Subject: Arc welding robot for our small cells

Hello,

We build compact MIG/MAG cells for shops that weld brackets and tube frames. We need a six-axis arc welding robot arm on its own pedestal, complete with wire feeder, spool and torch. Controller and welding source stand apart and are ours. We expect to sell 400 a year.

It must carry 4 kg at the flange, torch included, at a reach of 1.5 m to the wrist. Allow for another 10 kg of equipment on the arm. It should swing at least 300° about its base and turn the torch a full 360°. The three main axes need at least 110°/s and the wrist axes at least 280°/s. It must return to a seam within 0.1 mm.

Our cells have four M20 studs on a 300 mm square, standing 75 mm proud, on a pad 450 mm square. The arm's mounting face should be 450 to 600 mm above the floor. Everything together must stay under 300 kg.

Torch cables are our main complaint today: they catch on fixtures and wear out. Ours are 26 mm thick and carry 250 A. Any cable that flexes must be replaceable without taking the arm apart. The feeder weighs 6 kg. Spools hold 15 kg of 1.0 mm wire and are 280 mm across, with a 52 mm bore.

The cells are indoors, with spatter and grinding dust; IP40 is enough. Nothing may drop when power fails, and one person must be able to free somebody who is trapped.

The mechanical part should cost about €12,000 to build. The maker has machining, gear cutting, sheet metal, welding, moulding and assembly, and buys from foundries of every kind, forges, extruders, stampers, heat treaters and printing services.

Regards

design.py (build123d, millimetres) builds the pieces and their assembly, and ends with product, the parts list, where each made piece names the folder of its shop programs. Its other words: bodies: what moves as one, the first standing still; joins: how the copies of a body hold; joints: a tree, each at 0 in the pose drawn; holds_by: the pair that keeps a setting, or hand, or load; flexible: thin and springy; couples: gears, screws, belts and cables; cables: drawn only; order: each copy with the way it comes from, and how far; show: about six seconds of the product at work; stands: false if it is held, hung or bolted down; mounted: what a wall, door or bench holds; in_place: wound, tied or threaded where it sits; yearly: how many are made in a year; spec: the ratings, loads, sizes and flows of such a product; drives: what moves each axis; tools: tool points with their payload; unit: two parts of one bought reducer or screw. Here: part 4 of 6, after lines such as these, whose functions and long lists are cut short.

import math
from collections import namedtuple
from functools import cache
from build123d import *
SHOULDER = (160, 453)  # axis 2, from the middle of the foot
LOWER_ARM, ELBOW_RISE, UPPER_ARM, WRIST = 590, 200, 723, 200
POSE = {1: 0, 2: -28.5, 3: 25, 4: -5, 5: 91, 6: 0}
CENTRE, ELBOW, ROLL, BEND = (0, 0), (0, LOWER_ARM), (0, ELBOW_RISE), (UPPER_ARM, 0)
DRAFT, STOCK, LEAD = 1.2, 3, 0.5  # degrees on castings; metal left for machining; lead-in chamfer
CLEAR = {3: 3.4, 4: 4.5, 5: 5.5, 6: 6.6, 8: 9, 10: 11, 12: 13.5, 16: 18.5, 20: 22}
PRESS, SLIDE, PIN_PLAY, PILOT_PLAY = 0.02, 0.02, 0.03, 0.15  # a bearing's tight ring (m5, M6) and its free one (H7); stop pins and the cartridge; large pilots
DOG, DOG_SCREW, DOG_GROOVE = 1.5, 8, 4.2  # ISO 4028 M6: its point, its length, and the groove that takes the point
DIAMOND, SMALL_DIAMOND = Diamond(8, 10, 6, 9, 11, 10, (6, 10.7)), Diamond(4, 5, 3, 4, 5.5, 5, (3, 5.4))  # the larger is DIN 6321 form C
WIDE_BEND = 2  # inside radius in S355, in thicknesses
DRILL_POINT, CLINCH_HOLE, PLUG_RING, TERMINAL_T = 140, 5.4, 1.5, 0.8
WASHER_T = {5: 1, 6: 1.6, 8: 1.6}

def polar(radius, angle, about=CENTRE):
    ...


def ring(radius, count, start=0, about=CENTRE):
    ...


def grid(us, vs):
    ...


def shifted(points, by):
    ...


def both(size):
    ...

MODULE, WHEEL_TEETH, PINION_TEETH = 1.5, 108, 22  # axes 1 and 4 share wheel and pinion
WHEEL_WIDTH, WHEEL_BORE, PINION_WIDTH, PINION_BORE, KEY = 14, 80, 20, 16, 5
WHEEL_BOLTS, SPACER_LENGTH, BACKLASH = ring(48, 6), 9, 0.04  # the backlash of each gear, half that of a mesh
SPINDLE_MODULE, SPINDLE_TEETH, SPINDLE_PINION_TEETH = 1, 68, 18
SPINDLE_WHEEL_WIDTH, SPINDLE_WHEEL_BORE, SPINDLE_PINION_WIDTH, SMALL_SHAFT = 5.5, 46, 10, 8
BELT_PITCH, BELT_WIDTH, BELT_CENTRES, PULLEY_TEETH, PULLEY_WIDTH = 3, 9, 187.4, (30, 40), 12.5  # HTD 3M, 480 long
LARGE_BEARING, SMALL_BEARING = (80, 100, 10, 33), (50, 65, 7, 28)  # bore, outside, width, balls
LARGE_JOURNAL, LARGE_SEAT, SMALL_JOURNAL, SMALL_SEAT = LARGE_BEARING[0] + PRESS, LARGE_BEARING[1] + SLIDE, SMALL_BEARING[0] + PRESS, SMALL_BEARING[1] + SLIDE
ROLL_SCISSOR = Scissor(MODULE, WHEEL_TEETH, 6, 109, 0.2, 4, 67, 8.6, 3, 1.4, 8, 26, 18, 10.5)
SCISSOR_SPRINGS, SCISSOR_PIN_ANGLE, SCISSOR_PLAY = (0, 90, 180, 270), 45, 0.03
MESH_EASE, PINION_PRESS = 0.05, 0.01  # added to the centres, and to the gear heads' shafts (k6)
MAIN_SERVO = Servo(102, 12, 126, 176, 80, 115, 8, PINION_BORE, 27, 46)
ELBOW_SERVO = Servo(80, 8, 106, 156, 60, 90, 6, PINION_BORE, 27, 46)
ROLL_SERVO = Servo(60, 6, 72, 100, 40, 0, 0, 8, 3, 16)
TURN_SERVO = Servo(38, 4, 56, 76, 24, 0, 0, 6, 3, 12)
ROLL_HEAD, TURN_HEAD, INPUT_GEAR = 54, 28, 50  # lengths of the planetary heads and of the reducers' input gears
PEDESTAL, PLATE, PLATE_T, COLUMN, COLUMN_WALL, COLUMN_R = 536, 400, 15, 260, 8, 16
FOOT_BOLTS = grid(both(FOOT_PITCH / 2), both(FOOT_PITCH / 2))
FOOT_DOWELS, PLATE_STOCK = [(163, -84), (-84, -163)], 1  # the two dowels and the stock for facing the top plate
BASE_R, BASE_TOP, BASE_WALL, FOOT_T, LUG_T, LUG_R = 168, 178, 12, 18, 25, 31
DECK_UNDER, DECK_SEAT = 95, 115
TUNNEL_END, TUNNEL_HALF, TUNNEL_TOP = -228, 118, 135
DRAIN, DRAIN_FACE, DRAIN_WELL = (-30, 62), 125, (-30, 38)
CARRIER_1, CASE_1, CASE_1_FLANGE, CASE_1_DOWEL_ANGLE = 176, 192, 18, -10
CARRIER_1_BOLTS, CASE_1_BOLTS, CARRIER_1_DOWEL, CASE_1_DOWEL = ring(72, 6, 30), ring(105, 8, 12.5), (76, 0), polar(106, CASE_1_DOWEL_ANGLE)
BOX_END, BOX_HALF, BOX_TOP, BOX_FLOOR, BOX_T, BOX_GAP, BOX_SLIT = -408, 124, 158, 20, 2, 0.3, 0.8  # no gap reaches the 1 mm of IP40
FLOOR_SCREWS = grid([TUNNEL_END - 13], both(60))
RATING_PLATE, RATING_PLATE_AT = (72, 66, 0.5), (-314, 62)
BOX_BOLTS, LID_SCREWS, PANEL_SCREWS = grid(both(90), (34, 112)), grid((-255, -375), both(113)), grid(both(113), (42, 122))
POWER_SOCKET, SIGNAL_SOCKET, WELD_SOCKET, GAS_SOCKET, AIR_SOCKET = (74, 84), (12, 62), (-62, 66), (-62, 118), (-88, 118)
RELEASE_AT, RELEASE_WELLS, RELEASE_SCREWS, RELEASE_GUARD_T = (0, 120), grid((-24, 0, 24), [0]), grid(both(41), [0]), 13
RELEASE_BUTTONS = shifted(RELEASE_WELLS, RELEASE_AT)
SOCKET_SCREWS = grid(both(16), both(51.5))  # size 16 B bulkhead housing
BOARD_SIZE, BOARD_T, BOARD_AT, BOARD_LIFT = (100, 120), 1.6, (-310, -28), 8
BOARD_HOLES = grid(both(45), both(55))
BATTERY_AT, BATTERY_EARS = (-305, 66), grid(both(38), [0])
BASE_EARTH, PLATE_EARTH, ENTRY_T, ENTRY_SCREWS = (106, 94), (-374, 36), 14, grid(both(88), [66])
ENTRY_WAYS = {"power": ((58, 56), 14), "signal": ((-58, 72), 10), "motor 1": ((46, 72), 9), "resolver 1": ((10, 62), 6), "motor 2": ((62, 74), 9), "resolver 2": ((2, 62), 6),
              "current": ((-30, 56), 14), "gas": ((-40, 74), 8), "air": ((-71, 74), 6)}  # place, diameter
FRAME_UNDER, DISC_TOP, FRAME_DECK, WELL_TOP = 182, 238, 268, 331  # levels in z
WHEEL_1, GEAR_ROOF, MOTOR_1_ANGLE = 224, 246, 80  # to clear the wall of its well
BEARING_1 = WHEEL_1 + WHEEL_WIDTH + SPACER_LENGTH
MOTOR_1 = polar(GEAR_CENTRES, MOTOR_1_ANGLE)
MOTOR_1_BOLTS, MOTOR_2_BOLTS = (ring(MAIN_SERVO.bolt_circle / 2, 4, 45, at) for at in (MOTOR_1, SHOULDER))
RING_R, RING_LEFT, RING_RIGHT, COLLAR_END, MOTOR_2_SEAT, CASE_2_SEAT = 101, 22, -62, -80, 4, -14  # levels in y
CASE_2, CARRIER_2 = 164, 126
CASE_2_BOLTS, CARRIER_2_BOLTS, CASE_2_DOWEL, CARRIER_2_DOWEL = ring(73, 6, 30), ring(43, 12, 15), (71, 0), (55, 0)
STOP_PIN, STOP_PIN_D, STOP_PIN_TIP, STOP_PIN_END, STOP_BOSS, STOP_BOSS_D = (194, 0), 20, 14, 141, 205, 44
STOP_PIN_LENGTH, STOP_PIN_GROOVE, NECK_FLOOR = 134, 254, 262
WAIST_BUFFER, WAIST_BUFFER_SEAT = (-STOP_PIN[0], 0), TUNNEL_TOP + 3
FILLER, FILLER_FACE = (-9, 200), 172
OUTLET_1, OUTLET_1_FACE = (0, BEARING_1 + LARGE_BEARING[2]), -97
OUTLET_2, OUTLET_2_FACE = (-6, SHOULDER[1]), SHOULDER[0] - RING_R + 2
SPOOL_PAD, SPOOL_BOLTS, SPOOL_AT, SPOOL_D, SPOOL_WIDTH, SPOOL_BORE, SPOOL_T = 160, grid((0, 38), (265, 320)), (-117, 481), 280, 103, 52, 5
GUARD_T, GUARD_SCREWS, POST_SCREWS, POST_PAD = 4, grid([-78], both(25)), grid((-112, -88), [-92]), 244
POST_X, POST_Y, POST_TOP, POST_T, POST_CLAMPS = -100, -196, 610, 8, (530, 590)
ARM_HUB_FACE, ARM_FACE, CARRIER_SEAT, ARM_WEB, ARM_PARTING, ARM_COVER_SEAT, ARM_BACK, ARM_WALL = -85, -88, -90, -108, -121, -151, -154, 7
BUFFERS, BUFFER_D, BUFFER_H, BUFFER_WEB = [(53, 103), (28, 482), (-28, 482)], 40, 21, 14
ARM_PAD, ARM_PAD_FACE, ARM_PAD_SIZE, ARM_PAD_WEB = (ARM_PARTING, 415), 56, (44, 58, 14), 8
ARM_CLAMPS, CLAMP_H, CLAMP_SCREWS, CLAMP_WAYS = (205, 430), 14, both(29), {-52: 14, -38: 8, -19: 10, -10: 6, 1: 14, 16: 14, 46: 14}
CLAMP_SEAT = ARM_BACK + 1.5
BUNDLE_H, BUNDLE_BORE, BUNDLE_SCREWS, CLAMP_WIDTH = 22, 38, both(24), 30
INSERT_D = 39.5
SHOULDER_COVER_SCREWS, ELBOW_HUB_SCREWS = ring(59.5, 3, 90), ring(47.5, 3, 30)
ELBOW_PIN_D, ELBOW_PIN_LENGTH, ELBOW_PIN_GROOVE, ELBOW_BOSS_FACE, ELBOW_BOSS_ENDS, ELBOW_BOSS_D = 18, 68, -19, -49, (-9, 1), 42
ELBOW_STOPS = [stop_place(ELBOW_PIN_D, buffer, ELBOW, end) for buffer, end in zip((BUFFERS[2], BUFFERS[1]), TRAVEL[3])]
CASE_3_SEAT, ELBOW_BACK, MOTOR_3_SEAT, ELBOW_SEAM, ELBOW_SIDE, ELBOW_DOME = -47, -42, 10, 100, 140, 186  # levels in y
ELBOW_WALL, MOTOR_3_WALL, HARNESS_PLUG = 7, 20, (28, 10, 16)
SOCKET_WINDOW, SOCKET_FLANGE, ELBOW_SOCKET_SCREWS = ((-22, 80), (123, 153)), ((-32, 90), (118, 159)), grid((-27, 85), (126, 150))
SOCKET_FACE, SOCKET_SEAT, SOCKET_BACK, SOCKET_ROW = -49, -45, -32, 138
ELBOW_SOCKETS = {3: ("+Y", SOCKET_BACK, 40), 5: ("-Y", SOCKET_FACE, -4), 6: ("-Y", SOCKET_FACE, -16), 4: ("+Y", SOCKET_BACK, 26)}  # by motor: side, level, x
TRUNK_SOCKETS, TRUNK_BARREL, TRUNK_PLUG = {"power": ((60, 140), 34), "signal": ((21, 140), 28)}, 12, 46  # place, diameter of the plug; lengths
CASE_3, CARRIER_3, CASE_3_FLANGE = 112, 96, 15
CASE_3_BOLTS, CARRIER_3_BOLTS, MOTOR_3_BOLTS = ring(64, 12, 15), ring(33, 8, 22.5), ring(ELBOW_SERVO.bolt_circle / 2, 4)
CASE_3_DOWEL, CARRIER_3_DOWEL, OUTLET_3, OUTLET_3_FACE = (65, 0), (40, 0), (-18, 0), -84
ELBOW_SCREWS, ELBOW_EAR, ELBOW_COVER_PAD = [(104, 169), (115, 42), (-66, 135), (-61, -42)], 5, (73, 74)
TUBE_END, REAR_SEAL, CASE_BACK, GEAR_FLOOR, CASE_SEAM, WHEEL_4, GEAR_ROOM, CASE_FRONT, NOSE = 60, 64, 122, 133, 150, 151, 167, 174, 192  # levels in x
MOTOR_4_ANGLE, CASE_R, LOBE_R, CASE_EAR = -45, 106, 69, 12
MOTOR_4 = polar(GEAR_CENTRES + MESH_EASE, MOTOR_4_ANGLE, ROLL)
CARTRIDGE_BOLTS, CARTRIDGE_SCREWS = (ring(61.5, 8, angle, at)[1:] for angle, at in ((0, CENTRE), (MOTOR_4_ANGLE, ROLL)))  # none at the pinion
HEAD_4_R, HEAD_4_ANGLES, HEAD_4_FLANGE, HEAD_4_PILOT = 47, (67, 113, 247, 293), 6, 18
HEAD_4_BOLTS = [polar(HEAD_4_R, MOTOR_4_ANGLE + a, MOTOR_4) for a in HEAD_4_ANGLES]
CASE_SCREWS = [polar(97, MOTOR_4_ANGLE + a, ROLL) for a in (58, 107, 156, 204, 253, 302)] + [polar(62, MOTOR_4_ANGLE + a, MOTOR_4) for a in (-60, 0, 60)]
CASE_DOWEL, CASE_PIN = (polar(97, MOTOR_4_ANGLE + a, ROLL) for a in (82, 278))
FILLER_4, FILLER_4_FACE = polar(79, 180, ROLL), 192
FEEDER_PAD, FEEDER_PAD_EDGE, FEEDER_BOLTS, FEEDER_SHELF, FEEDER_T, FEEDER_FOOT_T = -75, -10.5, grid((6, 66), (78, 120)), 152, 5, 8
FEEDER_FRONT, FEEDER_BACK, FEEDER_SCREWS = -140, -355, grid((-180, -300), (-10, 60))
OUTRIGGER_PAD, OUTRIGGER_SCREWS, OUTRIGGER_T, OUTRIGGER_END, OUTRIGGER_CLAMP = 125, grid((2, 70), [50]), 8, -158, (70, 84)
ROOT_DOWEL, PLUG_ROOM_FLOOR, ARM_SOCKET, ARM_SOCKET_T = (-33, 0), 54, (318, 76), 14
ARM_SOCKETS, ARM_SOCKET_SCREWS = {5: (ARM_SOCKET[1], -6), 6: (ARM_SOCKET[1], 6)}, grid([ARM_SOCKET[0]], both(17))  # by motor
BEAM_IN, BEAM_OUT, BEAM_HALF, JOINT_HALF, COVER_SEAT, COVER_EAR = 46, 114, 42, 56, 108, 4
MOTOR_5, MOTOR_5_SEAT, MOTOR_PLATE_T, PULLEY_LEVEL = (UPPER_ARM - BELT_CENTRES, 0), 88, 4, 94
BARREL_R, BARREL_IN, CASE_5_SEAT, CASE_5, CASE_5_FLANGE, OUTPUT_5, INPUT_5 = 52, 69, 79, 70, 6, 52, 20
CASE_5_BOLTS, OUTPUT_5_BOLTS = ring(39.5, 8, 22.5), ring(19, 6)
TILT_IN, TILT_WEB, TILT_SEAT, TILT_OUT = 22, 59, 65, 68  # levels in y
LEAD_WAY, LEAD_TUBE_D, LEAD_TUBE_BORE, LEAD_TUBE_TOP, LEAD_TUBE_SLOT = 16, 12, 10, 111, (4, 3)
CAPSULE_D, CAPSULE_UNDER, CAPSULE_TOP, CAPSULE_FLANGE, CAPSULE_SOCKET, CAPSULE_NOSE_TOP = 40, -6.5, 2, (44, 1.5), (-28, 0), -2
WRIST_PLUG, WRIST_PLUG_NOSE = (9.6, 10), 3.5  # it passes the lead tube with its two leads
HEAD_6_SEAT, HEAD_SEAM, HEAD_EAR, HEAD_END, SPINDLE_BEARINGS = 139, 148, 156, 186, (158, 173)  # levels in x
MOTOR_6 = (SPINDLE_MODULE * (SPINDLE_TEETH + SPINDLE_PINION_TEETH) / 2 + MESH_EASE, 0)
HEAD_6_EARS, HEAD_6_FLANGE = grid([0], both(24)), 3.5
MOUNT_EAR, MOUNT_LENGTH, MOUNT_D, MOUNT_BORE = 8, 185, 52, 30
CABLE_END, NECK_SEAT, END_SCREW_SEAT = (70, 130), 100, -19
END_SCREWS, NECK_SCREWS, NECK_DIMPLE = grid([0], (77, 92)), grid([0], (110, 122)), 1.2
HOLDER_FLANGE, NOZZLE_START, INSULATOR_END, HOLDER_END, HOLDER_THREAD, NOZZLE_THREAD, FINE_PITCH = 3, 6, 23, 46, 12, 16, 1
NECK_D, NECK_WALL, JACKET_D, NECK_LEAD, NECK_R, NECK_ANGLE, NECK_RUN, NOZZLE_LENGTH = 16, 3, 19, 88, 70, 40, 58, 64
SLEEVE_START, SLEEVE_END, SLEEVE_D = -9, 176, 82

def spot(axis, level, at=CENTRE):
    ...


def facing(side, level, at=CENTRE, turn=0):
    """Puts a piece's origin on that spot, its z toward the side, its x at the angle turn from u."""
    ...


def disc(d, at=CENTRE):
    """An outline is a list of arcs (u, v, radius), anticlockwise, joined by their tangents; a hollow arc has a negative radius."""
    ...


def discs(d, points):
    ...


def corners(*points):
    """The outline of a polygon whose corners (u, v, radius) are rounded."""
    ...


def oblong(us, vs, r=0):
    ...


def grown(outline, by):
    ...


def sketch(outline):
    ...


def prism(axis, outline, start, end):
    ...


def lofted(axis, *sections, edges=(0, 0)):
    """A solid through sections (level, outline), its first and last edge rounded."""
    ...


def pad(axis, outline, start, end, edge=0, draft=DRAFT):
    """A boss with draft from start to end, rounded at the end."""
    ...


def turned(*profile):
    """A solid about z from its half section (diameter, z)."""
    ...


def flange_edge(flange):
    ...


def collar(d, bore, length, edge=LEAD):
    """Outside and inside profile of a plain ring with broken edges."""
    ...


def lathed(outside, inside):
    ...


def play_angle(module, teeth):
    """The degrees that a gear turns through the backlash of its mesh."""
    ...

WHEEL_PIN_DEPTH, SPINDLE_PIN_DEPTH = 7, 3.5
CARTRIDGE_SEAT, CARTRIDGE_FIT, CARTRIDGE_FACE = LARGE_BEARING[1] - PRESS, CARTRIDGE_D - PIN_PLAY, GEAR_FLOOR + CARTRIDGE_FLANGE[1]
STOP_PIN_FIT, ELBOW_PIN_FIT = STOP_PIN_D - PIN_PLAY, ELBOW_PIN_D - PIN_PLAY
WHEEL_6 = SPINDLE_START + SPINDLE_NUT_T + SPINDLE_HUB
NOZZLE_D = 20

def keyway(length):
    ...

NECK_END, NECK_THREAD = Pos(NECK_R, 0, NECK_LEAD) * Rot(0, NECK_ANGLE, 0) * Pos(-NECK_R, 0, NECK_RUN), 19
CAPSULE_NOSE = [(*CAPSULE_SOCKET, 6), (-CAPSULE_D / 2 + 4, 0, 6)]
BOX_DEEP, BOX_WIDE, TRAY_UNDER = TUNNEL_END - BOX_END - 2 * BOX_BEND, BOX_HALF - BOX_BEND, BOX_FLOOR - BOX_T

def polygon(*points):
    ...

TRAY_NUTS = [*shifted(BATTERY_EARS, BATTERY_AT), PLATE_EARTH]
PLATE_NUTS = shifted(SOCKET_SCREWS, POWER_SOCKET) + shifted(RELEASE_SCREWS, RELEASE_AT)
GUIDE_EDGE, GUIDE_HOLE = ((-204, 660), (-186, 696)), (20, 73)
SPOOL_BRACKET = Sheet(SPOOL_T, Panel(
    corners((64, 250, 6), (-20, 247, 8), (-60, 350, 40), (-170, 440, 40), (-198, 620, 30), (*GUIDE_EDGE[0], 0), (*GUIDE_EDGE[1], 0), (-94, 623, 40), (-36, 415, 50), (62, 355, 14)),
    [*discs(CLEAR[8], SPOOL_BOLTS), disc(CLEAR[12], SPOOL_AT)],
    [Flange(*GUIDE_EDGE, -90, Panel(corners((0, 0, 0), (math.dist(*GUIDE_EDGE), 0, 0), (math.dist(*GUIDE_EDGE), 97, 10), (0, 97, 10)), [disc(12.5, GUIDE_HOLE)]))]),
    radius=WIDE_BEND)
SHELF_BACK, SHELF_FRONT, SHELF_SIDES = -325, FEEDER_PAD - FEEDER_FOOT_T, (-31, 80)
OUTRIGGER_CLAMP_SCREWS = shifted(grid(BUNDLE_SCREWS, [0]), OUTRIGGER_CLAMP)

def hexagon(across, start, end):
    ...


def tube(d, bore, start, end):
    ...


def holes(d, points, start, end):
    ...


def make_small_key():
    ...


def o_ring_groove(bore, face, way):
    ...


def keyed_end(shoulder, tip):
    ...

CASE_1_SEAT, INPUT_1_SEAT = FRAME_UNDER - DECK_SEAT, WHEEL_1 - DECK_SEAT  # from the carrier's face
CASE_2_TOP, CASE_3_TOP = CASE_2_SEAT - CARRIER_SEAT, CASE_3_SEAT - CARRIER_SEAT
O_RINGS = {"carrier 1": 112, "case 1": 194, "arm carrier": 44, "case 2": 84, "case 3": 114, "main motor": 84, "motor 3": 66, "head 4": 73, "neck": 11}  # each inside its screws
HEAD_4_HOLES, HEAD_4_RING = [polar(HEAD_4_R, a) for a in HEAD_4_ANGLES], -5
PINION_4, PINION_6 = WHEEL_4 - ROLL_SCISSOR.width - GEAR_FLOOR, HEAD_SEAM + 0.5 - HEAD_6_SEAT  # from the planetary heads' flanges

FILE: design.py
def make_reducer_1_carrier():
    top, d = CASE_1_SEAT + 6, CARRIER_1 - PILOT_PLAY
    with BuildPart() as carrier:
        add(turned((66, 0), (d - 1, 0), (d, LEAD), (d, 22), (d - 16, 30), (d - 16, top - 22), (d, top - 14), (d, top), (78.1, top), (78.1, 30), (66, 30)))
        add([*holes(12, CARRIER_1_BOLTS, 0, 19), o_ring_groove(O_RINGS["carrier 1"], 0, 1), *holes(9, [DRAIN_WELL], 0, top),
             *holes(DIAMOND.head, [CARRIER_1_DOWEL], 0, DIAMOND.socket)], mode=Mode.SUBTRACT)
    return carrier.part


def make_reducer_1_case():
    top, d, under = CASE_1_SEAT + 6, CARRIER_1 + 0.1, CASE_1_SEAT - CASE_1_FLANGE
    with BuildPart() as case:
        add(turned((d, 9), (CASE_1, 9), (CASE_1, under), (226, under), (226, CASE_1_SEAT), (CASE_1 - PILOT_PLAY, CASE_1_SEAT), (CASE_1 - PILOT_PLAY, top), (d, top),
                   (d, top - 14.1), (d - 16, top - 22.1), (d - 16, 30.1), (d, 22.1)))
        add([*holes(CLEAR[8], CASE_1_BOLTS, under, CASE_1_SEAT), *holes(DIAMOND.head, [CASE_1_DOWEL], under, CASE_1_SEAT),
             o_ring_groove(O_RINGS["case 1"], CASE_1_SEAT, -1)], mode=Mode.SUBTRACT)
    return case.part


def make_reducer_1_input():
    top = BEARING_1 + LARGE_BEARING[2] - DECK_SEAT
    with BuildPart() as sleeve:
        add(turned((64, 30.2), (78, 30.2), (78, INPUT_1_SEAT - 10), (109, INPUT_1_SEAT - 10), (109, INPUT_1_SEAT),
                   (LARGE_JOURNAL, INPUT_1_SEAT), (LARGE_JOURNAL, top - LEAD), (WHEEL_BORE - 1, top), (64, top)))
        add(holes(5, WHEEL_BOLTS, INPUT_1_SEAT - 10, INPUT_1_SEAT), mode=Mode.SUBTRACT)
    return sleeve.part


def cycloid_carrier(d, top, bolt, bolts, dowel):
    d -= 0.04
    with BuildPart() as carrier:
        add(turned((28.6, 0), (d - 1, 0), (d, LEAD), (d, 20), (d - 10, 25), (d - 10, top - 15), (d, top - 10), (d, top), (28.6, top)))
        add([*holes(bolt, bolts, 0, 21), *holes(DIAMOND.head, [dowel], 0, DIAMOND.socket), o_ring_groove(O_RINGS["arm carrier"], 0, 1)], mode=Mode.SUBTRACT)
    return carrier.part


def cycloid_race(d, top):
    return [(d + 0.1, top - 10.1), (d - 9.9, top - 15.1), (d - 9.9, 25.1), (d + 0.1, 20.1)]


def make_reducer_2_carrier():
    return cycloid_carrier(CARRIER_2, CASE_2_TOP - 4, 12, CARRIER_2_BOLTS, CARRIER_2_DOWEL)


def make_reducer_2_case():
    with BuildPart() as case:
        add(turned((CARRIER_2 + 0.1, 8), (CASE_2 - 0.04, 8), (CASE_2 - 0.04, CASE_2_TOP - 1), (CASE_2 - 2, CASE_2_TOP), (MAIN_SERVO.pilot, CASE_2_TOP),
                   (MAIN_SERVO.pilot, CASE_2_TOP - 3.5), (CARRIER_2 + 0.1, CASE_2_TOP - 3.5), *cycloid_race(CARRIER_2, CASE_2_TOP - 4)))
        add([*holes(12, CASE_2_BOLTS, CASE_2_TOP, CASE_2_TOP - 21), *holes(DIAMOND.head, [CASE_2_DOWEL], CASE_2_TOP, CASE_2_TOP - DIAMOND.socket),
             o_ring_groove(O_RINGS["case 2"], CASE_2_TOP, -1)], mode=Mode.SUBTRACT)
    return case.part


def make_reducer_3_carrier():
    return cycloid_carrier(CARRIER_3, CASE_3_TOP + 19, 8, CARRIER_3_BOLTS, CARRIER_3_DOWEL)


def make_reducer_3_case():
    top, under = CASE_3_TOP + 20, CASE_3_TOP - CASE_3_FLANGE
    with BuildPart() as case:
        add(turned((CARRIER_3 + 0.1, 8), (CASE_3, 8), (CASE_3, under), (142, under), (142, CASE_3_TOP), (CASE_3 - 0.04, CASE_3_TOP), (CASE_3 - 0.04, top), (CARRIER_3 + 0.1, top), *cycloid_race(CARRIER_3, top - 1)))
        add([*holes(CLEAR[6], CASE_3_BOLTS, under, CASE_3_TOP), *holes(DIAMOND.head, [CASE_3_DOWEL], under, CASE_3_TOP),
             o_ring_groove(O_RINGS["case 3"], CASE_3_TOP, -1)], mode=Mode.SUBTRACT)
    return case.part


@cache
def make_input_gear():
    with BuildPart() as gear:
        add(turned((PINION_BORE, 0), (28, 0), (28, INPUT_GEAR - 1), (26, INPUT_GEAR), (CLEAR[5], INPUT_GEAR), (CLEAR[5], PINION_WIDTH), (PINION_BORE, PINION_WIDTH)))
        add(keyway(PINION_WIDTH), mode=Mode.SUBTRACT)
    return gear.part


def make_gear_head_4_case():
    with BuildPart() as case:
        add(prism("Z", disc(107), 0, HEAD_4_FLANGE))
        add(prism("Z", oblong((-40, 60), both(60)), 0, HEAD_4_FLANGE), mode=Mode.INTERSECT)
        add(turned((0, 0), (77.96, 0), (77.96, -HEAD_4_PILOT), (60, -HEAD_4_PILOT - 1), (60, -ROLL_HEAD), (0, -ROLL_HEAD)))
        add(Rot(0, 0, -MOTOR_4_ANGLE) * prism("Z", oblong((ELBOW_SEAM - MOTOR_4[0] - 0.3, 60), both(60)), CASE_BACK - GEAR_FLOOR + LEAD, -ROLL_HEAD), mode=Mode.SUBTRACT)  # flat under the cover's rim
        add(turned((0, HEAD_4_FLANGE), (20.1, HEAD_4_FLANGE), (20.1, -14), (48, -14), (48, 5 - ROLL_HEAD), (ROLL_SERVO.pilot, 5 - ROLL_HEAD), (ROLL_SERVO.pilot, -ROLL_HEAD), (0, -ROLL_HEAD)), mode=Mode.SUBTRACT)
        add([*holes(CLEAR[5], HEAD_4_HOLES, 0, HEAD_4_FLANGE), tube(80, O_RINGS["head 4"] + 0.4, HEAD_4_RING - 2, HEAD_4_RING + 2)], mode=Mode.SUBTRACT)
    return case.part


def make_gear_head_4_output():
    tip, back, sun, d = PINION_4 + PINION_WIDTH - 1, 5.2 - ROLL_HEAD, ROLL_SERVO.tip + 1 - ROLL_HEAD, PINION_BORE + PINION_PRESS
    with BuildPart() as output:
        add(turned((0, tip), (d - 1, tip), (d, tip - LEAD), (d, PINION_4), (20, PINION_4), (20, -14.2), (47, -14.2), (47, back), (9, back), (9, sun), (0, sun)))
        add(keyed_end(PINION_4, tip), mode=Mode.SUBTRACT)
    return output.part


def make_reducer_5_case():
    with BuildPart() as case:
        add(turned((OUTPUT_5 + 0.1, -CASE_5_FLANGE), (88, -CASE_5_FLANGE), (88, 0), (CASE_5 - 0.04, 0), (CASE_5 - 0.04, 13), (CASE_5 - 2, 14), (INPUT_5 + 0.1, 14), (INPUT_5 + 0.1, 8),
                   (OUTPUT_5 + 0.1, 8), (OUTPUT_5 + 0.1, 3.1), (OUTPUT_5 + 6.2, 0), (OUTPUT_5 + 0.1, -3.1)))
        add(holes(CLEAR[3], CASE_5_BOLTS, -CASE_5_FLANGE, 0), mode=Mode.SUBTRACT)
    return case.part


def make_reducer_5_output():
    face, d = TILT_SEAT - CASE_5_SEAT, OUTPUT_5 - 0.04
    with BuildPart() as output:
        add(turned((16, face), (d - 1, face), (d, face + LEAD), (d, -3), (d + 6, 0), (d, 3), (d, 7.5), (42.6, 7.5), (42.6, 0.8), (INPUT_5 + 0.1, 0.8), (INPUT_5 + 0.1, -8), (16, -8)))
        add(holes(4, OUTPUT_5_BOLTS, face, face + 9), mode=Mode.SUBTRACT)
    return output.part

def make_reducer_5_input():
    top = PULLEY_LEVEL + PULLEY_WIDTH - CASE_5_SEAT
    with BuildPart() as generator:
        add(turned((14, -7.5), (INPUT_5, -7.5), (INPUT_5, 1), (42, 1), (42, 7.8), (INPUT_5 - 0.02, 7.8), (INPUT_5 - 0.02, top), (17, top), (14, top - 3)))
        add(prism("Z", oblong((INPUT_5 / 2 - 0.5, INPUT_5), both(5)), top - 10, top), mode=Mode.SUBTRACT)
    return generator.part


def make_gear_head_6_case():
    with BuildPart() as case:
        add(prism("Z", [(*at, 5.5) for at in HEAD_6_EARS], 0, HEAD_6_FLANGE))
        add(turned((0, HEAD_6_FLANGE), (41, HEAD_6_FLANGE), (41, 0), (38.96, 0), (38.96, -10), (38, -11), (38, -TURN_HEAD), (0, -TURN_HEAD)))
        add(turned((0, HEAD_6_FLANGE), (10.1, HEAD_6_FLANGE), (10.1, -6), (30, -6), (30, 4 - TURN_HEAD), (TURN_SERVO.pilot, 4 - TURN_HEAD), (TURN_SERVO.pilot, -TURN_HEAD), (0, -TURN_HEAD)), mode=Mode.SUBTRACT)
        add(holes(CLEAR[4], HEAD_6_EARS, 0, HEAD_6_FLANGE), mode=Mode.SUBTRACT)
    return case.part


def make_gear_head_6_output():
    tip, back, sun, d = PINION_6 + SPINDLE_PINION_WIDTH - 0.5, 4.2 - TURN_HEAD, TURN_SERVO.tip + 1 - TURN_HEAD, SMALL_SHAFT + PINION_PRESS
    with BuildPart() as output:
        add(turned((0, tip), (d - 1, tip), (d, tip - LEAD), (d, PINION_6), (10, PINION_6), (10, -6.2), (29, -6.2), (29, back), (7, back), (7, sun), (0, sun)))
        add([Pos(0, 0, PINION_6) * make_small_key(), prism("Z", disc(3), tip, tip - 8)], mode=Mode.SUBTRACT)
    return output.part


# ================================================================ bought: belt drive of axis 5
PULLEY_R = [teeth * BELT_PITCH / math.tau for teeth in PULLEY_TEETH]
BELT_LEAN = math.asin((PULLEY_R[0] - PULLEY_R[1]) / BELT_CENTRES)
BELT_RUN, BELT_LAND, BELT_BACK, BELT_TEETH = BELT_CENTRES * math.cos(BELT_LEAN), 0.38, 0.8, 160
PULLEY_TURN = [90 - math.degrees(BELT_LEAN - (run + BELT_PITCH / 2) / r) for run, r in zip((0, BELT_RUN % BELT_PITCH), PULLEY_R)]


def belt_point(s, out):
    """The point that lies s along the belt, clockwise from the top of the motor pulley, and out from the pitch line."""
    (small, large), top = PULLEY_R, 90 - math.degrees(BELT_LEAN)
    wrap = large * math.radians(2 * top)
    if s < BELT_RUN:
        return polar(s, top - 90, polar(small + out, top))
    if s < BELT_RUN + wrap:
        return polar(large + out, top - math.degrees((s - BELT_RUN) / large), (BELT_CENTRES, 0))
    if s < 2 * BELT_RUN + wrap:
        return polar(s - BELT_RUN - wrap, -top - 90, polar(large + out, -top, (BELT_CENTRES, 0)))
    return polar(small + out, -top - math.degrees((s - 2 * BELT_RUN - wrap) / small))


def make_belt():
    tooth = [(-0.9, 0), (-0.45, 1.1), (0.45, 1.1), (0.9, 0)]
    inside = [belt_point((k + 0.5) * BELT_PITCH + along, -BELT_LAND - deep) for k in range(BELT_TEETH) for along, deep in tooth]
    with BuildPart() as belt:
        with BuildSketch():
            add(sketch([(0, 0, PULLEY_R[0] + BELT_BACK), (BELT_CENTRES, 0, PULLEY_R[1] + BELT_BACK)]))
            Polygon(*inside[::-1], align=None, mode=Mode.SUBTRACT)
        extrude(amount=BELT_WIDTH / 2, both=True)
    return belt.part


def make_pulley(teeth, bore, flanges=2):
    """With one flange, its open end slides into the belt's loop."""
    r, half = teeth * BELT_PITCH / math.tau - BELT_LAND, PULLEY_WIDTH / 2
    with BuildPart() as pulley:
        with BuildSketch():
            Circle(r)
            with PolarLocations(r, teeth):
                Polygon((0.3, 1.15), (-1.28, 0.6), (-1.28, -0.6), (0.3, -1.15), align=None, mode=Mode.SUBTRACT)
        extrude(amount=half, both=True)
        add([prism("Z", disc(2 * r + 4), z, z - math.copysign(1.1, z)) for z in both(half)[:flanges]])
        add([prism("Z", disc(bore), -half, half), prism("X", disc(3), 0, r + 1)], mode=Mode.SUBTRACT)
    return pulley.part


# ================================================================ bought: clamps, electrics and welding gear
def clamp_half(length, high, ways, screws):
    with BuildPart() as clamp:
        add(pad("Z", oblong(both(length / 2), both(CLAMP_WIDTH / 2), 4), 0, high, 1.5, draft=0))
        add([prism("Y", disc(d, (x, 0)), *both(CLAMP_WIDTH / 2)) for x, d in ways.items()], mode=Mode.SUBTRACT)
        add(holes(CLEAR[6], grid(screws, [0]), 0, high), mode=Mode.SUBTRACT)
    return clamp.part


@cache
def make_cable_clamp():
    return clamp_half(124, CLAMP_H, CLAMP_WAYS, CLAMP_SCREWS)


@cache
def make_bundle_clamp():
    return clamp_half(64, BUNDLE_H, {0: BUNDLE_BORE}, BUNDLE_SCREWS)


def make_clamp_insert(ways):
    """A slit lets each line into its way from the side; the closed slits are not drawn"""
    with BuildPart() as insert:
        with BuildSketch():
            Circle(INSERT_D / 2)
            for at, d in ways.values():
                add(sketch(disc(d, at)), mode=Mode.SUBTRACT)
        extrude(amount=CLAMP_WIDTH / 2, both=True)
    return insert.part


def make_entry_plate():
    with BuildPart() as entry:
        add(prism("Z", oblong(both(96), (41, 89), 6), 0, ENTRY_T))
        add([*(prism("Z", disc(d, at), 0, ENTRY_T) for at, d in ENTRY_WAYS.values()), *holes(CLEAR[6], ENTRY_SCREWS, 0, ENTRY_T)], mode=Mode.SUBTRACT)
    return entry.part


def make_power_socket():
    with BuildPart() as socket:
        add(prism("Z", oblong(both(21.5), both(56.5), 4), 0, 4))
        add(prism("Z", oblong(both(21), both(46), 5), 4, 28))
        add(prism("Z", oblong(both(17), both(39), 3), -18, 0))
        add([prism("X", [(y, 16, 5), (1.2 * y, 38, 4)], -25, 25) for y in both(30)])  # locking levers
        add(prism("Z", oblong(both(21.5), both(50)), 28, 50), mode=Mode.SUBTRACT)
        add(holes(CLEAR[4], SOCKET_SCREWS, 0, 4), mode=Mode.SUBTRACT)
    return socket.part


def make_power_plug():
    with BuildPart() as hood:
        add(pad("Z", oblong(both(21.5), both(46.5), 8), 28, 104, 5))
        add(hexagon(32, 104, 118))
    return hood.part


def make_panel_fitting(thread, head, high, tail, bore=0):
    return turned((bore, -tail), (thread - 1, -tail), (thread, LEAD - tail), (thread, 0), (head, 0), (head, 4), (0.8 * head, 5), (0.8 * head, high), (bore, high))


def make_rating_plate():
    length, width, thick = RATING_PLATE
    return prism("Z", oblong(both(length / 2), both(width / 2), 3), 0, thick)


PLUG_NOSE = polygon((-12, -3.5), (12, -3.5), (12, 1), (9.5, 3.5), (-12, 3.5))  # its cut corner keys it
ELBOW_PLUGS = [facing(side, level, (x, SOCKET_ROW), 90) for side, level, x in ELBOW_SOCKETS.values()]
ARM_PLUGS = [facing(side, ARM_SOCKET[0] + half, at) for side, half in zip(("-X", "+X"), both(ARM_SOCKET_T / 2)) for at in ARM_SOCKETS.values()]


@cache
def make_harness_plug():
    width, thick, length = HARNESS_PLUG
    with BuildPart() as plug:
        add(pad("Z", oblong(both(width / 2), both(thick / 2), 2), 0, length, 1, draft=0))
        add(prism("Z", PLUG_NOSE, -6, 0))
    return plug.part


def keyed_barrel(d, start, end):
    """The nose of a round connector; its flat keys it."""
    with BuildPart() as barrel:
        add(prism("Z", disc(d), start, end))
        add(prism("Z", oblong((0.42 * d, d), both(d)), start, end), mode=Mode.SUBTRACT)
    return barrel.part


def make_elbow_sockets():
    with BuildPart() as holder:
        add(prism("Y", oblong(*SOCKET_FLANGE, 6), SOCKET_FACE, SOCKET_SEAT))
        add(prism("Y", grown(oblong(*SOCKET_WINDOW, 4), -1.5), SOCKET_SEAT, SOCKET_BACK))
        add([facing("-Y", SOCKET_FACE, at) * keyed_barrel(d - 6, 0, TRUNK_BARREL) for at, d in TRUNK_SOCKETS.values()])
        add([prism("Y", hole, SOCKET_FACE, SOCKET_SEAT) for hole in discs(CLEAR[4], ELBOW_SOCKET_SCREWS)], mode=Mode.SUBTRACT)
        add([place * prism("Z", PLUG_NOSE, -6, 0) for place in ELBOW_PLUGS], mode=Mode.SUBTRACT)
    return holder.part


def make_trunk_plug(d):
    with BuildPart() as plug:
        add(turned((0, 0), (d - 1, 0), (d, LEAD), (d, 17), (d - 5, 19), (d - 5, 34), (d - 11, 38), (d - 11, TRUNK_PLUG), (0, TRUNK_PLUG)))
        add(keyed_barrel(d - 6, 0, TRUNK_BARREL), mode=Mode.SUBTRACT)
    return plug.part


def capsule_hub(play):
    return turned((0, CAPSULE_UNDER), (16 + play, CAPSULE_UNDER), (16 + play, -4 - play), (19 + play, -4 - play), (19 + play, CAPSULE_TOP - 1 + play), (0, CAPSULE_TOP - 1 + play))


def make_capsule_case():
    with BuildPart() as case:
        add(prism("Z", disc(CAPSULE_D), CAPSULE_UNDER, CAPSULE_TOP))
        add(prism("Z", disc(CAPSULE_FLANGE[0]), CAPSULE_UNDER, CAPSULE_UNDER + CAPSULE_FLANGE[1]))
        add(prism("Z", CAPSULE_NOSE, CAPSULE_UNDER, CAPSULE_NOSE_TOP))
        add([capsule_hub(0.1), Pos(*CAPSULE_SOCKET, CAPSULE_UNDER) * keyed_barrel(7, 0, WRIST_PLUG_NOSE)], mode=Mode.SUBTRACT)
    return case.part


def make_capsule_hub():
    seat, (slot, deep) = LEAD_TUBE_TOP - BEAM_OUT, LEAD_TUBE_SLOT
    with BuildPart() as hub:
        add(capsule_hub(0))
        add(prism("Z", disc(LEAD_TUBE_D + 0.1), CAPSULE_UNDER, seat), mode=Mode.SUBTRACT)
        add(prism("Z", oblong(both(LEAD_TUBE_D / 2 + 1), both(slot / 2 - 0.05)), seat - deep + 0.3, seat))  # its two dogs
        add([prism("Z", disc(LEAD_TUBE_BORE), CAPSULE_UNDER, seat), keyed_barrel(7, seat, seat + WRIST_PLUG_NOSE)], mode=Mode.SUBTRACT)
    return hub.part


def make_wrist_plug(angled=False):
    d, length = WRIST_PLUG
    with BuildPart() as plug:
        add(pad("Z", disc(d), 0, -length, LEAD, draft=0))
        add(keyed_barrel(7, 0, WRIST_PLUG_NOSE))
        if angled:
            add(prism("X", oblong(both(4.5), (1 - length, 6 - length), 2), -6, 0))
    return plug.part


def make_arm_sockets():
    xs = [ARM_SOCKET[0] + half for half in both(ARM_SOCKET_T / 2)]
    with BuildPart() as holder:
        add(prism("Y", oblong(xs, both(22), 3), PLUG_ROOM_FLOOR, PLUG_ROOM_FLOOR + 4))
        add(prism("Y", oblong(xs, both(12)), PLUG_ROOM_FLOOR + 4, ARM_SOCKET[1] + 16))
        add([prism("Y", hole, PLUG_ROOM_FLOOR, PLUG_ROOM_FLOOR + 4) for hole in discs(CLEAR[4], ARM_SOCKET_SCREWS)], mode=Mode.SUBTRACT)
        add([place * prism("Z", PLUG_NOSE, -6, 0) for place in ARM_PLUGS], mode=Mode.SUBTRACT)
    return holder.part


def make_battery():
    with BuildPart() as pack:
        add(pad("Z", oblong(both(30), both(22), 4), 0, 18, 3, draft=0))
        add(prism("Z", [(*at, 7) for at in BATTERY_EARS], 0, 4))
        add(holes(CLEAR[4], BATTERY_EARS, 0, 4), mode=Mode.SUBTRACT)
    return pack.part


FEEDER_PORTS = {"control": ((62, 262), 42, 72), "current": ((62, 215), 24, 60), "gas": ((28, 305), 14, 24), "air": ((10, 280), 12, 20),
                "torch": (ROLL, 44, 50)}  # place, diameter, length


def make_feeder():
    section = corners((-32, FEEDER_SHELF, 6), (84, FEEDER_SHELF, 6), (104, 198, 6), (104, 281, 6), (84, 320, 6), (-32, 320, 6), (-52, 281, 6), (-52, 198, 6))
    with BuildPart() as feeder:
        add(lofted("X", (FEEDER_BACK, section), (FEEDER_FRONT, section), edges=(3, 3)))
        for x in (FEEDER_FRONT - 4, FEEDER_BACK + 14):  # hinges of the lid
            add(prism("X", [(96, 313, 9), (66, 320, 9), (92, 288, 9)], x, x - 10))
        for at, d, length in FEEDER_PORTS.values():
            add(facing("+X", FEEDER_FRONT, at) * turned((0, 0), (0.85 * d, 0), (0.85 * d, 6), (d, 7), (d, 0.45 * length), (0.8 * d, 0.5 * length), (0.8 * d, 0.8 * length), (0.65 * d, length), (0, length)))
        add(facing("-X", FEEDER_BACK, ROLL) * turned((0, 0), (20, 0), (20, 14), (14, 16), (14, 40), (0, 40)))
        add(pad("Y", [(-342, 178, 6), (-344, 200, 6)], 90, 107, 2))  # catch
        add(holes(6, FEEDER_SCREWS, FEEDER_SHELF, FEEDER_SHELF + 12), mode=Mode.SUBTRACT)
    return feeder.part


SPOOL_START = 9  # from the bracket


def make_hub_spindle():
    with BuildPart() as spindle:
        add(turned((12, 0), (44, 0), (44, 5.8), (22, 5.8), (22, 118.2), (30, 118.2), (30, 122), (0, 122), (0, 34), (12, 34)))
        add(pad("Z", [(-15, -12, 6), (15, 12, 6)], 122, 134, 2))  # sets the friction brake
    return spindle.part


def make_hub_drum():
    end = SPOOL_START + SPOOL_WIDTH
    return turned((22.1, 6), (90, 6), (90, SPOOL_START), (SPOOL_BORE - 0.3, SPOOL_START), (SPOOL_BORE - 0.3, end - 4), (51, end - 4), (51, 118), (22.1, 118))


def make_hub_nut():
    with BuildPart() as nut:
        add(lathed(*collar(76, 51, 8, 1)))
        add(holes(12, ring(41, 8), 0, 8), mode=Mode.SUBTRACT)
    return nut.part


def make_spool():
    with BuildPart() as spool:
        add(turned((SPOOL_BORE, 0), (SPOOL_D, 0), (SPOOL_D, 5), (170, 5), (170, SPOOL_WIDTH - 5), (SPOOL_D, SPOOL_WIDTH - 5), (SPOOL_D, SPOOL_WIDTH), (SPOOL_D - 8, SPOOL_WIDTH),
                   (SPOOL_D - 10, SPOOL_WIDTH - 2), (166, SPOOL_WIDTH - 2), (164, SPOOL_WIDTH), (158, SPOOL_WIDTH), (156, 50), (62, 50), (60, SPOOL_WIDTH), (SPOOL_BORE, SPOOL_WIDTH)))
        with Locations((0, 0, 74)):
            with PolarLocations(55, 6):
                Box(54, 3, 50)
        with Locations((0, 0, SPOOL_WIDTH - 2)):  # ribs of the outer flange
            with PolarLocations(109, 36):
                Box(54, 2, 3)
    return spool.part


def make_wire_pack():
    return tube(SPOOL_D - 24, 170, 5, SPOOL_WIDTH - 5)


def make_cable_tie():
    with BuildPart() as tie:
        add(tube(SLEEVE_D + 3.6, SLEEVE_D - 0.05, SLEEVE_START + 1, SLEEVE_START + 8.6))
        add(prism("Z", oblong(both(5), (-SLEEVE_D / 2 - 12, -SLEEVE_D / 2 - 1), 1), SLEEVE_START, SLEEVE_START + 10))
    return tie.part


def make_contact_tip():
    return turned((1.2, -6), (6, -6), (6, 0), (8, 0), (8, 15), (5, 22), (1.2, 22))


def make_nozzle_insulator():
    skirt, bore = JACKET_D + 3, JACKET_D + 0.2
    return turned((HOLDER_THREAD, HOLDER_FLANGE), (bore, HOLDER_FLANGE), (bore, -8), (skirt, -8), (skirt, NOZZLE_START - 1), (NOZZLE_D, NOZZLE_START),
                  (NOZZLE_THREAD, NOZZLE_START), (NOZZLE_THREAD, INSULATOR_END), (HOLDER_THREAD, INSULATOR_END))


def make_cable_end():
    (start, end), d = CABLE_END, MOUNT_BORE - PILOT_PLAY
    with BuildPart() as socket:
        add(turned((6, start), (d, start), (d, end - LEAD), (d - 1, end), (NECK_D + 1.1, end), (NECK_D + 0.1, end - LEAD), (NECK_D + 0.1, NECK_SEAT), (6, NECK_SEAT)))
        add([*(prism("X", hole, -d / 2, -4.4) for hole in discs(6, END_SCREWS + NECK_SCREWS)), o_ring_groove(O_RINGS["neck"], NECK_SEAT, -1)], mode=Mode.SUBTRACT)
    return socket.part


# ================================================================ the links' frames, and what is screwed where
FLOOR = Location()
FOOT = Pos(0, 0, PEDESTAL) * Rot(0, 0, 180)
FRAME = FOOT * Rot(0, 0, POSE[1])
LOWER = FRAME * Pos(spot("Y", 0, SHOULDER)) * Rot(0, POSE[2], 0)
HOUSING = LOWER * Pos(0, 0, LOWER_ARM) * Rot(0, POSE[3], 0)
UPPER = HOUSING * Pos(0, 0, ELBOW_RISE) * Rot(POSE[4], 0, 0)
TILT = UPPER * Pos(UPPER_ARM, 0, 0) * Rot(0, POSE[5], 0)
TOOL = TILT * Rot(POSE[6], 0, 0)

REDUCER_1 = FOOT * Pos(0, 0, DECK_SEAT)
SERVO_1 = FRAME * facing("-Z", FRAME_DECK, MOTOR_1, -90)
SHAFT_1 = FRAME * facing("-Z", FRAME_DECK, MOTOR_1, MOTOR_1_ANGLE + 180 / PINION_TEETH)
SUN_1 = FRAME * Rot(0, 0, MOTOR_1_ANGLE)
SERVO_2 = FRAME * facing("-Y", MOTOR_2_SEAT, SHOULDER, -90)
SERVO_3 = HOUSING * facing("-Y", MOTOR_3_SEAT, turn=135)
HEAD_4 = HOUSING * facing("+X", GEAR_FLOOR, MOTOR_4, MOTOR_4_ANGLE)
SERVO_4 = HOUSING * facing("+X", GEAR_FLOOR - ROLL_HEAD, MOTOR_4, -90)
SHAFT_4 = HEAD_4 * Rot(0, 0, (180 - (POSE[4] - MOTOR_4_ANGLE) * WHEEL_TEETH) / PINION_TEETH - play_angle(MODULE, PINION_TEETH) / 2)
SPLIT_4, SPLIT_6 = UPPER * facing("+X", WHEEL_4), TOOL * facing("+X", WHEEL_6)  # where wheel and scissor gear meet
SERVO_5 = UPPER * facing("+Y", MOTOR_5_SEAT, MOTOR_5, 180)
BELT = UPPER * facing("+Y", PULLEY_LEVEL + PULLEY_WIDTH / 2, MOTOR_5)
PULLEYS = [BELT * Pos(x, 0, 0) * Rot(0, 0, turn) for x, turn in zip((0, BELT_CENTRES), PULLEY_TURN)]
REDUCER_5 = UPPER * facing("+Y", CASE_5_SEAT, BEND)
CAP = UPPER * facing("+Y", BEAM_OUT, BEND)
HEAD_6 = TILT * facing("+X", HEAD_6_SEAT, MOTOR_6)
SHAFT_6 = HEAD_6 * Rot(0, 0, 180 / SPINDLE_PINION_TEETH - play_angle(SPINDLE_MODULE, SPINDLE_PINION_TEETH) / 2)
SERVO_6 = HEAD_6 * Pos(0, 0, -TURN_HEAD)
MOUNT = TOOL * facing("+X", WRIST)
NECK = TOOL * facing("+X", WRIST + NECK_SEAT, turn=-90)
TIP = NECK * NECK_END
HUB = FRAME * facing("+Y", SPOOL_PAD + SPOOL_T, SPOOL_AT)
BRACKET = FRAME * facing("-Y", SPOOL_PAD + SPOOL_T)
GUIDE = BRACKET * flange_edge(SPOOL_BRACKET.panel.flanges[0]) * Pos(GUIDE_HOLE[0], (1 + WIDE_BEND) * SPOOL_T, -WIDE_BEND * SPOOL_T - GUIDE_HOLE[1]) * Rot(-90, 0, 0)
PANEL_FACE, CLAMP_LEVEL = BOX_END - BOX_T, CLAMP_SEAT - CLAMP_H
BUNDLES = [*(FRAME * facing("-Y", POST_Y - BUNDLE_H, (POST_X, z)) for z in POST_CLAMPS), HOUSING * facing("-Y", OUTRIGGER_END - BUNDLE_H, OUTRIGGER_CLAMP)]


def scissor_place(scissor):
    return Rot(0, 0, play_angle(scissor.module, scissor.teeth)) * Pos(0, 0, -scissor.width)


def spring_places(scissor):
    return [Rot(0, 0, angle) * facing("+Y", -scissor.fitted / 2, (scissor.radius, 0), 90) for angle in SCISSOR_SPRINGS]


# Cap screws are of class 12.9. The nuts of shaft and spindle and all screws but those of the covers and the earth take medium thread-locker, which also seals.
# The anchor studs go on into the floor; only what stands above it is drawn
Fastening = namedtuple("Fastening", "piece body frame side level at turn", defaults=([CENTRE], 0))
FASTENINGS = {
    "anchor studs": Fastening("Anchor stud", "base", FLOOR, "+Z", 75, FOOT_BOLTS),
    "anchor washers": Fastening("Washer M20", "base", FLOOR, "+Z", PLATE_T, FOOT_BOLTS),
    "anchor nuts": Fastening("Nut M20", "base", FLOOR, "+Z", PLATE_T + 3, FOOT_BOLTS),
    "lock nuts": Fastening("Nut M20", "base", FLOOR, "+Z", PLATE_T + 21, FOOT_BOLTS),
    "foot dowels": Fastening("Dowel 10x20", "base", FOOT, "+Z", -10, FOOT_DOWELS),
    "foot washers": Fastening("Washer M16", "base", FOOT, "+Z", LUG_T, FOOT_BOLTS),
    "foot": Fastening("Screw M16x60", "base", FOOT, "+Z", LUG_T + 3, FOOT_BOLTS),
    "foot nuts": Fastening("Nut M16", "base", FOOT, "-Z", -PLATE_T, FOOT_BOLTS),
    "carrier 1": Fastening("Screw M12x35", "base", FOOT, "-Z", DECK_UNDER, CARRIER_1_BOLTS),
    "carrier 1 dowel": Fastening("Diamond pin", "base", FOOT, "+Z", DECK_SEAT, [CARRIER_1_DOWEL]),
    "waist buffer": Fastening("Screw M6x40", "base", FOOT, "+Z", WAIST_BUFFER_SEAT + BUFFER_WEB, [WAIST_BUFFER]),
    "drain ring": Fastening("Sealing ring", "base", FOOT, "+Y", DRAIN_FACE, [DRAIN]),
    "drain": Fastening("Oil plug", "base", FOOT, "+Y", DRAIN_FACE + PLUG_RING, [DRAIN]),
    "box": Fastening("Screw M6x12", "base", FOOT, "-X", TUNNEL_END - BOX_T, BOX_BOLTS),
    "entry plate": Fastening("Screw M6x25", "base", FOOT, "-X", TUNNEL_END - BOX_T - ENTRY_T, ENTRY_SCREWS),
    "lid nuts": Fastening("Clinch nut", "base", FOOT, "-Z", BOX_TOP - BOX_T, LID_SCREWS),
    "plate nuts": Fastening("Clinch nut", "base", FOOT, "+X", BOX_END + BOX_T, PANEL_SCREWS),
    "floor nuts": Fastening("Clinch nut", "base", FOOT, "+Z", BOX_FLOOR + BOX_T, FLOOR_SCREWS),
    "floor": Fastening("Button screw M4x6", "base", FOOT, "-Z", TRAY_UNDER, FLOOR_SCREWS),
    "socket nuts": Fastening("Clinch nut", "base", FOOT, "+X", BOX_END, PLATE_NUTS),
    "release buttons": Fastening("Release button", "base", FOOT, "-X", PANEL_FACE, RELEASE_BUTTONS),
    "release guard": Fastening("Button screw M4x8", "base", FOOT, "-X", PANEL_FACE - 4, shifted(RELEASE_SCREWS, RELEASE_AT)),
    "tray nuts": Fastening("Clinch nut", "base", FOOT, "-Z", BOX_FLOOR - BOX_T, TRAY_NUTS),
    "base terminal": Fastening("Earth terminal", "base", FOOT, "-X", TUNNEL_END, [BASE_EARTH]),
    "base earth": Fastening("Button screw M4x6", "base", FOOT, "-X", TUNNEL_END - TERMINAL_T, [BASE_EARTH]),
    "plate terminal": Fastening("Earth terminal", "base", FOOT, "+Z", BOX_FLOOR, [PLATE_EARTH]),
    "plate earth": Fastening("Button screw M4x6", "base", FOOT, "+Z", BOX_FLOOR + TERMINAL_T, [PLATE_EARTH]),
    "lid": Fastening("Button screw M4x6", "base", FOOT, "+Z", BOX_TOP + BOX_T, LID_SCREWS),
    "connector plate": Fastening("Button screw M4x6", "base", FOOT, "-X", PANEL_FACE, PANEL_SCREWS),
    "socket": Fastening("Button screw M4x8", "base", FOOT, "-X", PANEL_FACE - 4, shifted(SOCKET_SCREWS, POWER_SOCKET)),
    "large panel nuts": Fastening("Panel nut M20", "base", FOOT, "+X", BOX_END, [SIGNAL_SOCKET, WELD_SOCKET]),
    "small panel nuts": Fastening("Panel nut M12", "base", FOOT, "+X", BOX_END, [GAS_SOCKET, AIR_SOCKET, *RELEASE_BUTTONS]),
    "standoffs": Fastening("Standoff", "base", FOOT, "+Z", BOX_FLOOR - BOX_T, shifted(BOARD_HOLES, BOARD_AT)),
    "board": Fastening("Button screw M3x8", "base", FOOT, "+Z", BOX_FLOOR + BOARD_LIFT + BOARD_T, shifted(BOARD_HOLES, BOARD_AT)),
    "battery": Fastening("Button screw M4x8", "base", FOOT, "+Z", BOX_FLOOR + 4, shifted(BATTERY_EARS, BATTERY_AT)),
    "case 1": Fastening("Screw M8x35", "frame", FRAME, "-Z", FRAME_UNDER - CASE_1_FLANGE, CASE_1_BOLTS),
    "case 1 dowel": Fastening("Diamond pin", "frame", FRAME, "-Z", FRAME_UNDER, [CASE_1_DOWEL], CASE_1_DOWEL_ANGLE),
    "wheel 1": Fastening("Screw M5x20", "input 1", SUN_1, "+Z", WHEEL_1 + WHEEL_WIDTH, WHEEL_BOLTS),
    "pinion 1": Fastening("Screw M5x12", "rotor 1", SHAFT_1, "+Z", MAIN_SERVO.shoulder + PINION_WIDTH + 1.5),
    "motor 1": Fastening("Screw M8x25", "frame", FRAME, "+Z", FRAME_DECK + MAIN_SERVO.flange, MOTOR_1_BOLTS),
    "filler ring": Fastening("Sealing ring", "frame", FRAME, "+Y", FILLER_FACE, [FILLER]),
    "filler": Fastening("Oil plug", "frame", FRAME, "+Y", FILLER_FACE + PLUG_RING, [FILLER]),
    "outlet 1 ring": Fastening("Sealing ring", "frame", FRAME, "-Y", OUTLET_1_FACE, [OUTLET_1]),
    "outlet 1": Fastening("Oil plug", "frame", FRAME, "-Y", OUTLET_1_FACE - PLUG_RING, [OUTLET_1]),
    "stop pin": Fastening("Dog screw", "frame", FRAME, "-Y", DOG - STOP_PIN_FIT / 2 - DOG_SCREW, [(STOP_PIN[0], STOP_PIN_GROOVE)]),
    "case 2": Fastening("Screw M12x35", "frame", FRAME, "+Y", MOTOR_2_SEAT, shifted(CASE_2_BOLTS, SHOULDER)),
    "case 2 dowel": Fastening("Diamond pin", "frame", FRAME, "-Y", CASE_2_SEAT, shifted([CASE_2_DOWEL], SHOULDER)),
    "outlet 2 ring": Fastening("Sealing ring", "frame", FRAME, "-X", OUTLET_2_FACE, [OUTLET_2]),
    "outlet 2": Fastening("Oil plug", "frame", FRAME, "-X", OUTLET_2_FACE - PLUG_RING, [OUTLET_2]),
    "input 2": Fastening("Screw M5x40", "rotor 2", SERVO_2, "+Z", MAIN_SERVO.shoulder + INPUT_GEAR),
    "motor 2": Fastening("Screw M8x25", "frame", FRAME, "+Y", MOTOR_2_SEAT + MAIN_SERVO.flange, MOTOR_2_BOLTS),
    "guard": Fastening("Screw M6x12", "frame", FRAME, "+Z", FRAME_DECK + GUARD_T, GUARD_SCREWS),
    "post": Fastening("Screw M8x20", "frame", FRAME, "+Z", POST_PAD + POST_T, POST_SCREWS),
    "post clamps": Fastening("Screw M6x50", "frame", FRAME, "-Y", POST_Y - 2 * BUNDLE_H, grid([POST_X + x for x in BUNDLE_SCREWS], POST_CLAMPS)),
    "spool washers": Fastening("Washer M8", "frame", FRAME, "+Y", SPOOL_PAD + SPOOL_T, SPOOL_BOLTS),
    "spool bracket": Fastening("Screw M8x16", "frame", FRAME, "+Y", SPOOL_PAD + SPOOL_T + WASHER_T[8], SPOOL_BOLTS),
    "hub": Fastening("Screw M12x35", "frame", FRAME, "-Y", SPOOL_PAD, [SPOOL_AT]),
    "guide nut": Fastening("Panel nut M12", "frame", GUIDE, "-Z", -SPOOL_T),
    "carrier 2": Fastening("Screw M12x35", "lower arm", LOWER, "-Y", ARM_WEB, CARRIER_2_BOLTS),
    "carrier 3": Fastening("Screw M8x35", "lower arm", LOWER, "-Y", ARM_WEB, shifted(CARRIER_3_BOLTS, ELBOW)),
    "carrier dowels": Fastening("Diamond pin", "lower arm", LOWER, "+Y", CARRIER_SEAT, [CARRIER_2_DOWEL, *shifted([CARRIER_3_DOWEL], ELBOW)]),
    "grease plug rings": Fastening("Sealing ring", "lower arm", LOWER, "-Y", ARM_WEB, [CENTRE, ELBOW]),
    "grease plugs": Fastening("Oil plug", "lower arm", LOWER, "-Y", ARM_WEB - PLUG_RING, [CENTRE, ELBOW]),
    "hub lids": Fastening("Button screw M4x8", "lower arm", LOWER, "-Y", ARM_COVER_SEAT - BOX_T, SHOULDER_COVER_SCREWS + shifted(ELBOW_HUB_SCREWS, ELBOW)),
    "buffers": Fastening("Screw M6x40", "lower arm", LOWER, "+Y", ARM_HUB_FACE + BUFFER_WEB, BUFFERS),
    "arm pad": Fastening("Screw M6x16", "lower arm", LOWER, "+X", ARM_PAD_FACE + ARM_PAD_WEB, [ARM_PAD]),
    "arm clamps": Fastening("Screw M6x35", "lower arm", LOWER, "-Y", CLAMP_LEVEL - CLAMP_H, grid(CLAMP_SCREWS, ARM_CLAMPS)),
    "case 3": Fastening("Screw M6x30", "elbow", HOUSING, "-Y", CASE_3_SEAT - CASE_3_FLANGE, CASE_3_BOLTS),
    "case 3 dowel": Fastening("Diamond pin", "elbow", HOUSING, "-Y", CASE_3_SEAT, [CASE_3_DOWEL]),
    "outlet 3 ring": Fastening("Sealing ring", "elbow", HOUSING, "-X", OUTLET_3_FACE, [OUTLET_3]),
    "outlet 3": Fastening("Oil plug", "elbow", HOUSING, "-X", OUTLET_3_FACE - PLUG_RING, [OUTLET_3]),

    **{name: Fastening("Dog screw", "elbow", HOUSING, side, x + out * (ELBOW_PIN_FIT / 2 - DOG + DOG_SCREW), [(ELBOW_PIN_GROOVE, z)])
       for name, (x, z), side, out in zip(("rear stop", "front stop"), ELBOW_STOPS, ("-X", "+X"), both(1))},
    "elbow sockets": Fastening("Screw M4x12", "elbow", HOUSING, "-Y", SOCKET_FACE, ELBOW_SOCKET_SCREWS),
    "input 3": Fastening("Screw M5x40", "rotor 3", SERVO_3, "+Z", ELBOW_SERVO.shoulder + INPUT_GEAR),
    "motor 3": Fastening("Screw M6x20", "elbow", HOUSING, "+Y", MOTOR_3_SEAT + ELBOW_SERVO.flange, MOTOR_3_BOLTS),
    "pinion 4": Fastening("Screw M5x12", "pinion 4", HEAD_4, "+Z", PINION_4 + PINION_WIDTH + 1.5),
    "head 4": Fastening("Screw M5x16", "elbow", HOUSING, "+X", GEAR_FLOOR + HEAD_4_FLANGE, HEAD_4_BOLTS),
    "wheel 4": Fastening("Screw M5x20", "upper arm", UPPER, "+X", WHEEL_4 + WHEEL_WIDTH, WHEEL_BOLTS),
    "scissor pin 4": Fastening("Spring pin 4x12", "upper arm", SPLIT_4, "-Z", WHEEL_PIN_DEPTH, [polar(ROLL_SCISSOR.radius, SCISSOR_PIN_ANGLE)]),
    "cartridge": Fastening("Screw M5x16", "elbow", HOUSING, "+X", CARTRIDGE_FACE, CARTRIDGE_SCREWS),
    "gear cover dowel": Fastening("Dowel 6x16", "elbow", HOUSING, "+X", CASE_SEAM - 8, [CASE_DOWEL]),
    "gear cover pin": Fastening("Diamond pin", "elbow", HOUSING, "+X", CASE_SEAM, [CASE_PIN], MOTOR_4_ANGLE + 90),
    "gear cover": Fastening("Screw M6x25", "elbow", HOUSING, "+X", CASE_SEAM + CASE_EAR, CASE_SCREWS),
    "gear plug ring": Fastening("Sealing ring", "elbow", HOUSING, "+X", NOSE - 4, [MOTOR_4]),
    "gear plug": Fastening("Oil plug", "elbow", HOUSING, "+X", NOSE - 4 + PLUG_RING, [MOTOR_4]),
    "filler 4 ring": Fastening("Sealing ring", "elbow", HOUSING, "+X", FILLER_4_FACE, [FILLER_4]),
    "filler 4": Fastening("Oil plug", "elbow", HOUSING, "+X", FILLER_4_FACE + PLUG_RING, [FILLER_4]),
    "elbow cover": Fastening("Screw M5x16", "elbow", HOUSING, "+Y", ELBOW_SEAM + ELBOW_EAR, ELBOW_SCREWS),
    "hand plug 1": Fastening("Hand plug", "frame", FRAME, "+Z", FRAME_DECK + MAIN_SERVO.length, [MOTOR_1]),
    "hand plug 2": Fastening("Hand plug", "frame", FRAME, "+Y", MOTOR_2_SEAT + MAIN_SERVO.length, [SHOULDER]),
    "hand plug 3": Fastening("Hand plug", "elbow", HOUSING, "+Y", ELBOW_DOME),
    "outrigger": Fastening("Screw M6x20", "elbow", HOUSING, "+X", OUTRIGGER_PAD + OUTRIGGER_T, OUTRIGGER_SCREWS),
    "outrigger clamp": Fastening("Screw M6x50", "elbow", HOUSING, "-Y", OUTRIGGER_END - 2 * BUNDLE_H, OUTRIGGER_CLAMP_SCREWS),
    "feeder bracket": Fastening("Screw M8x25", "elbow", HOUSING, "-X", SHELF_FRONT, FEEDER_BOLTS),
    "feeder": Fastening("Screw M6x12", "elbow", HOUSING, "-Z", FEEDER_SHELF - FEEDER_T, FEEDER_SCREWS),
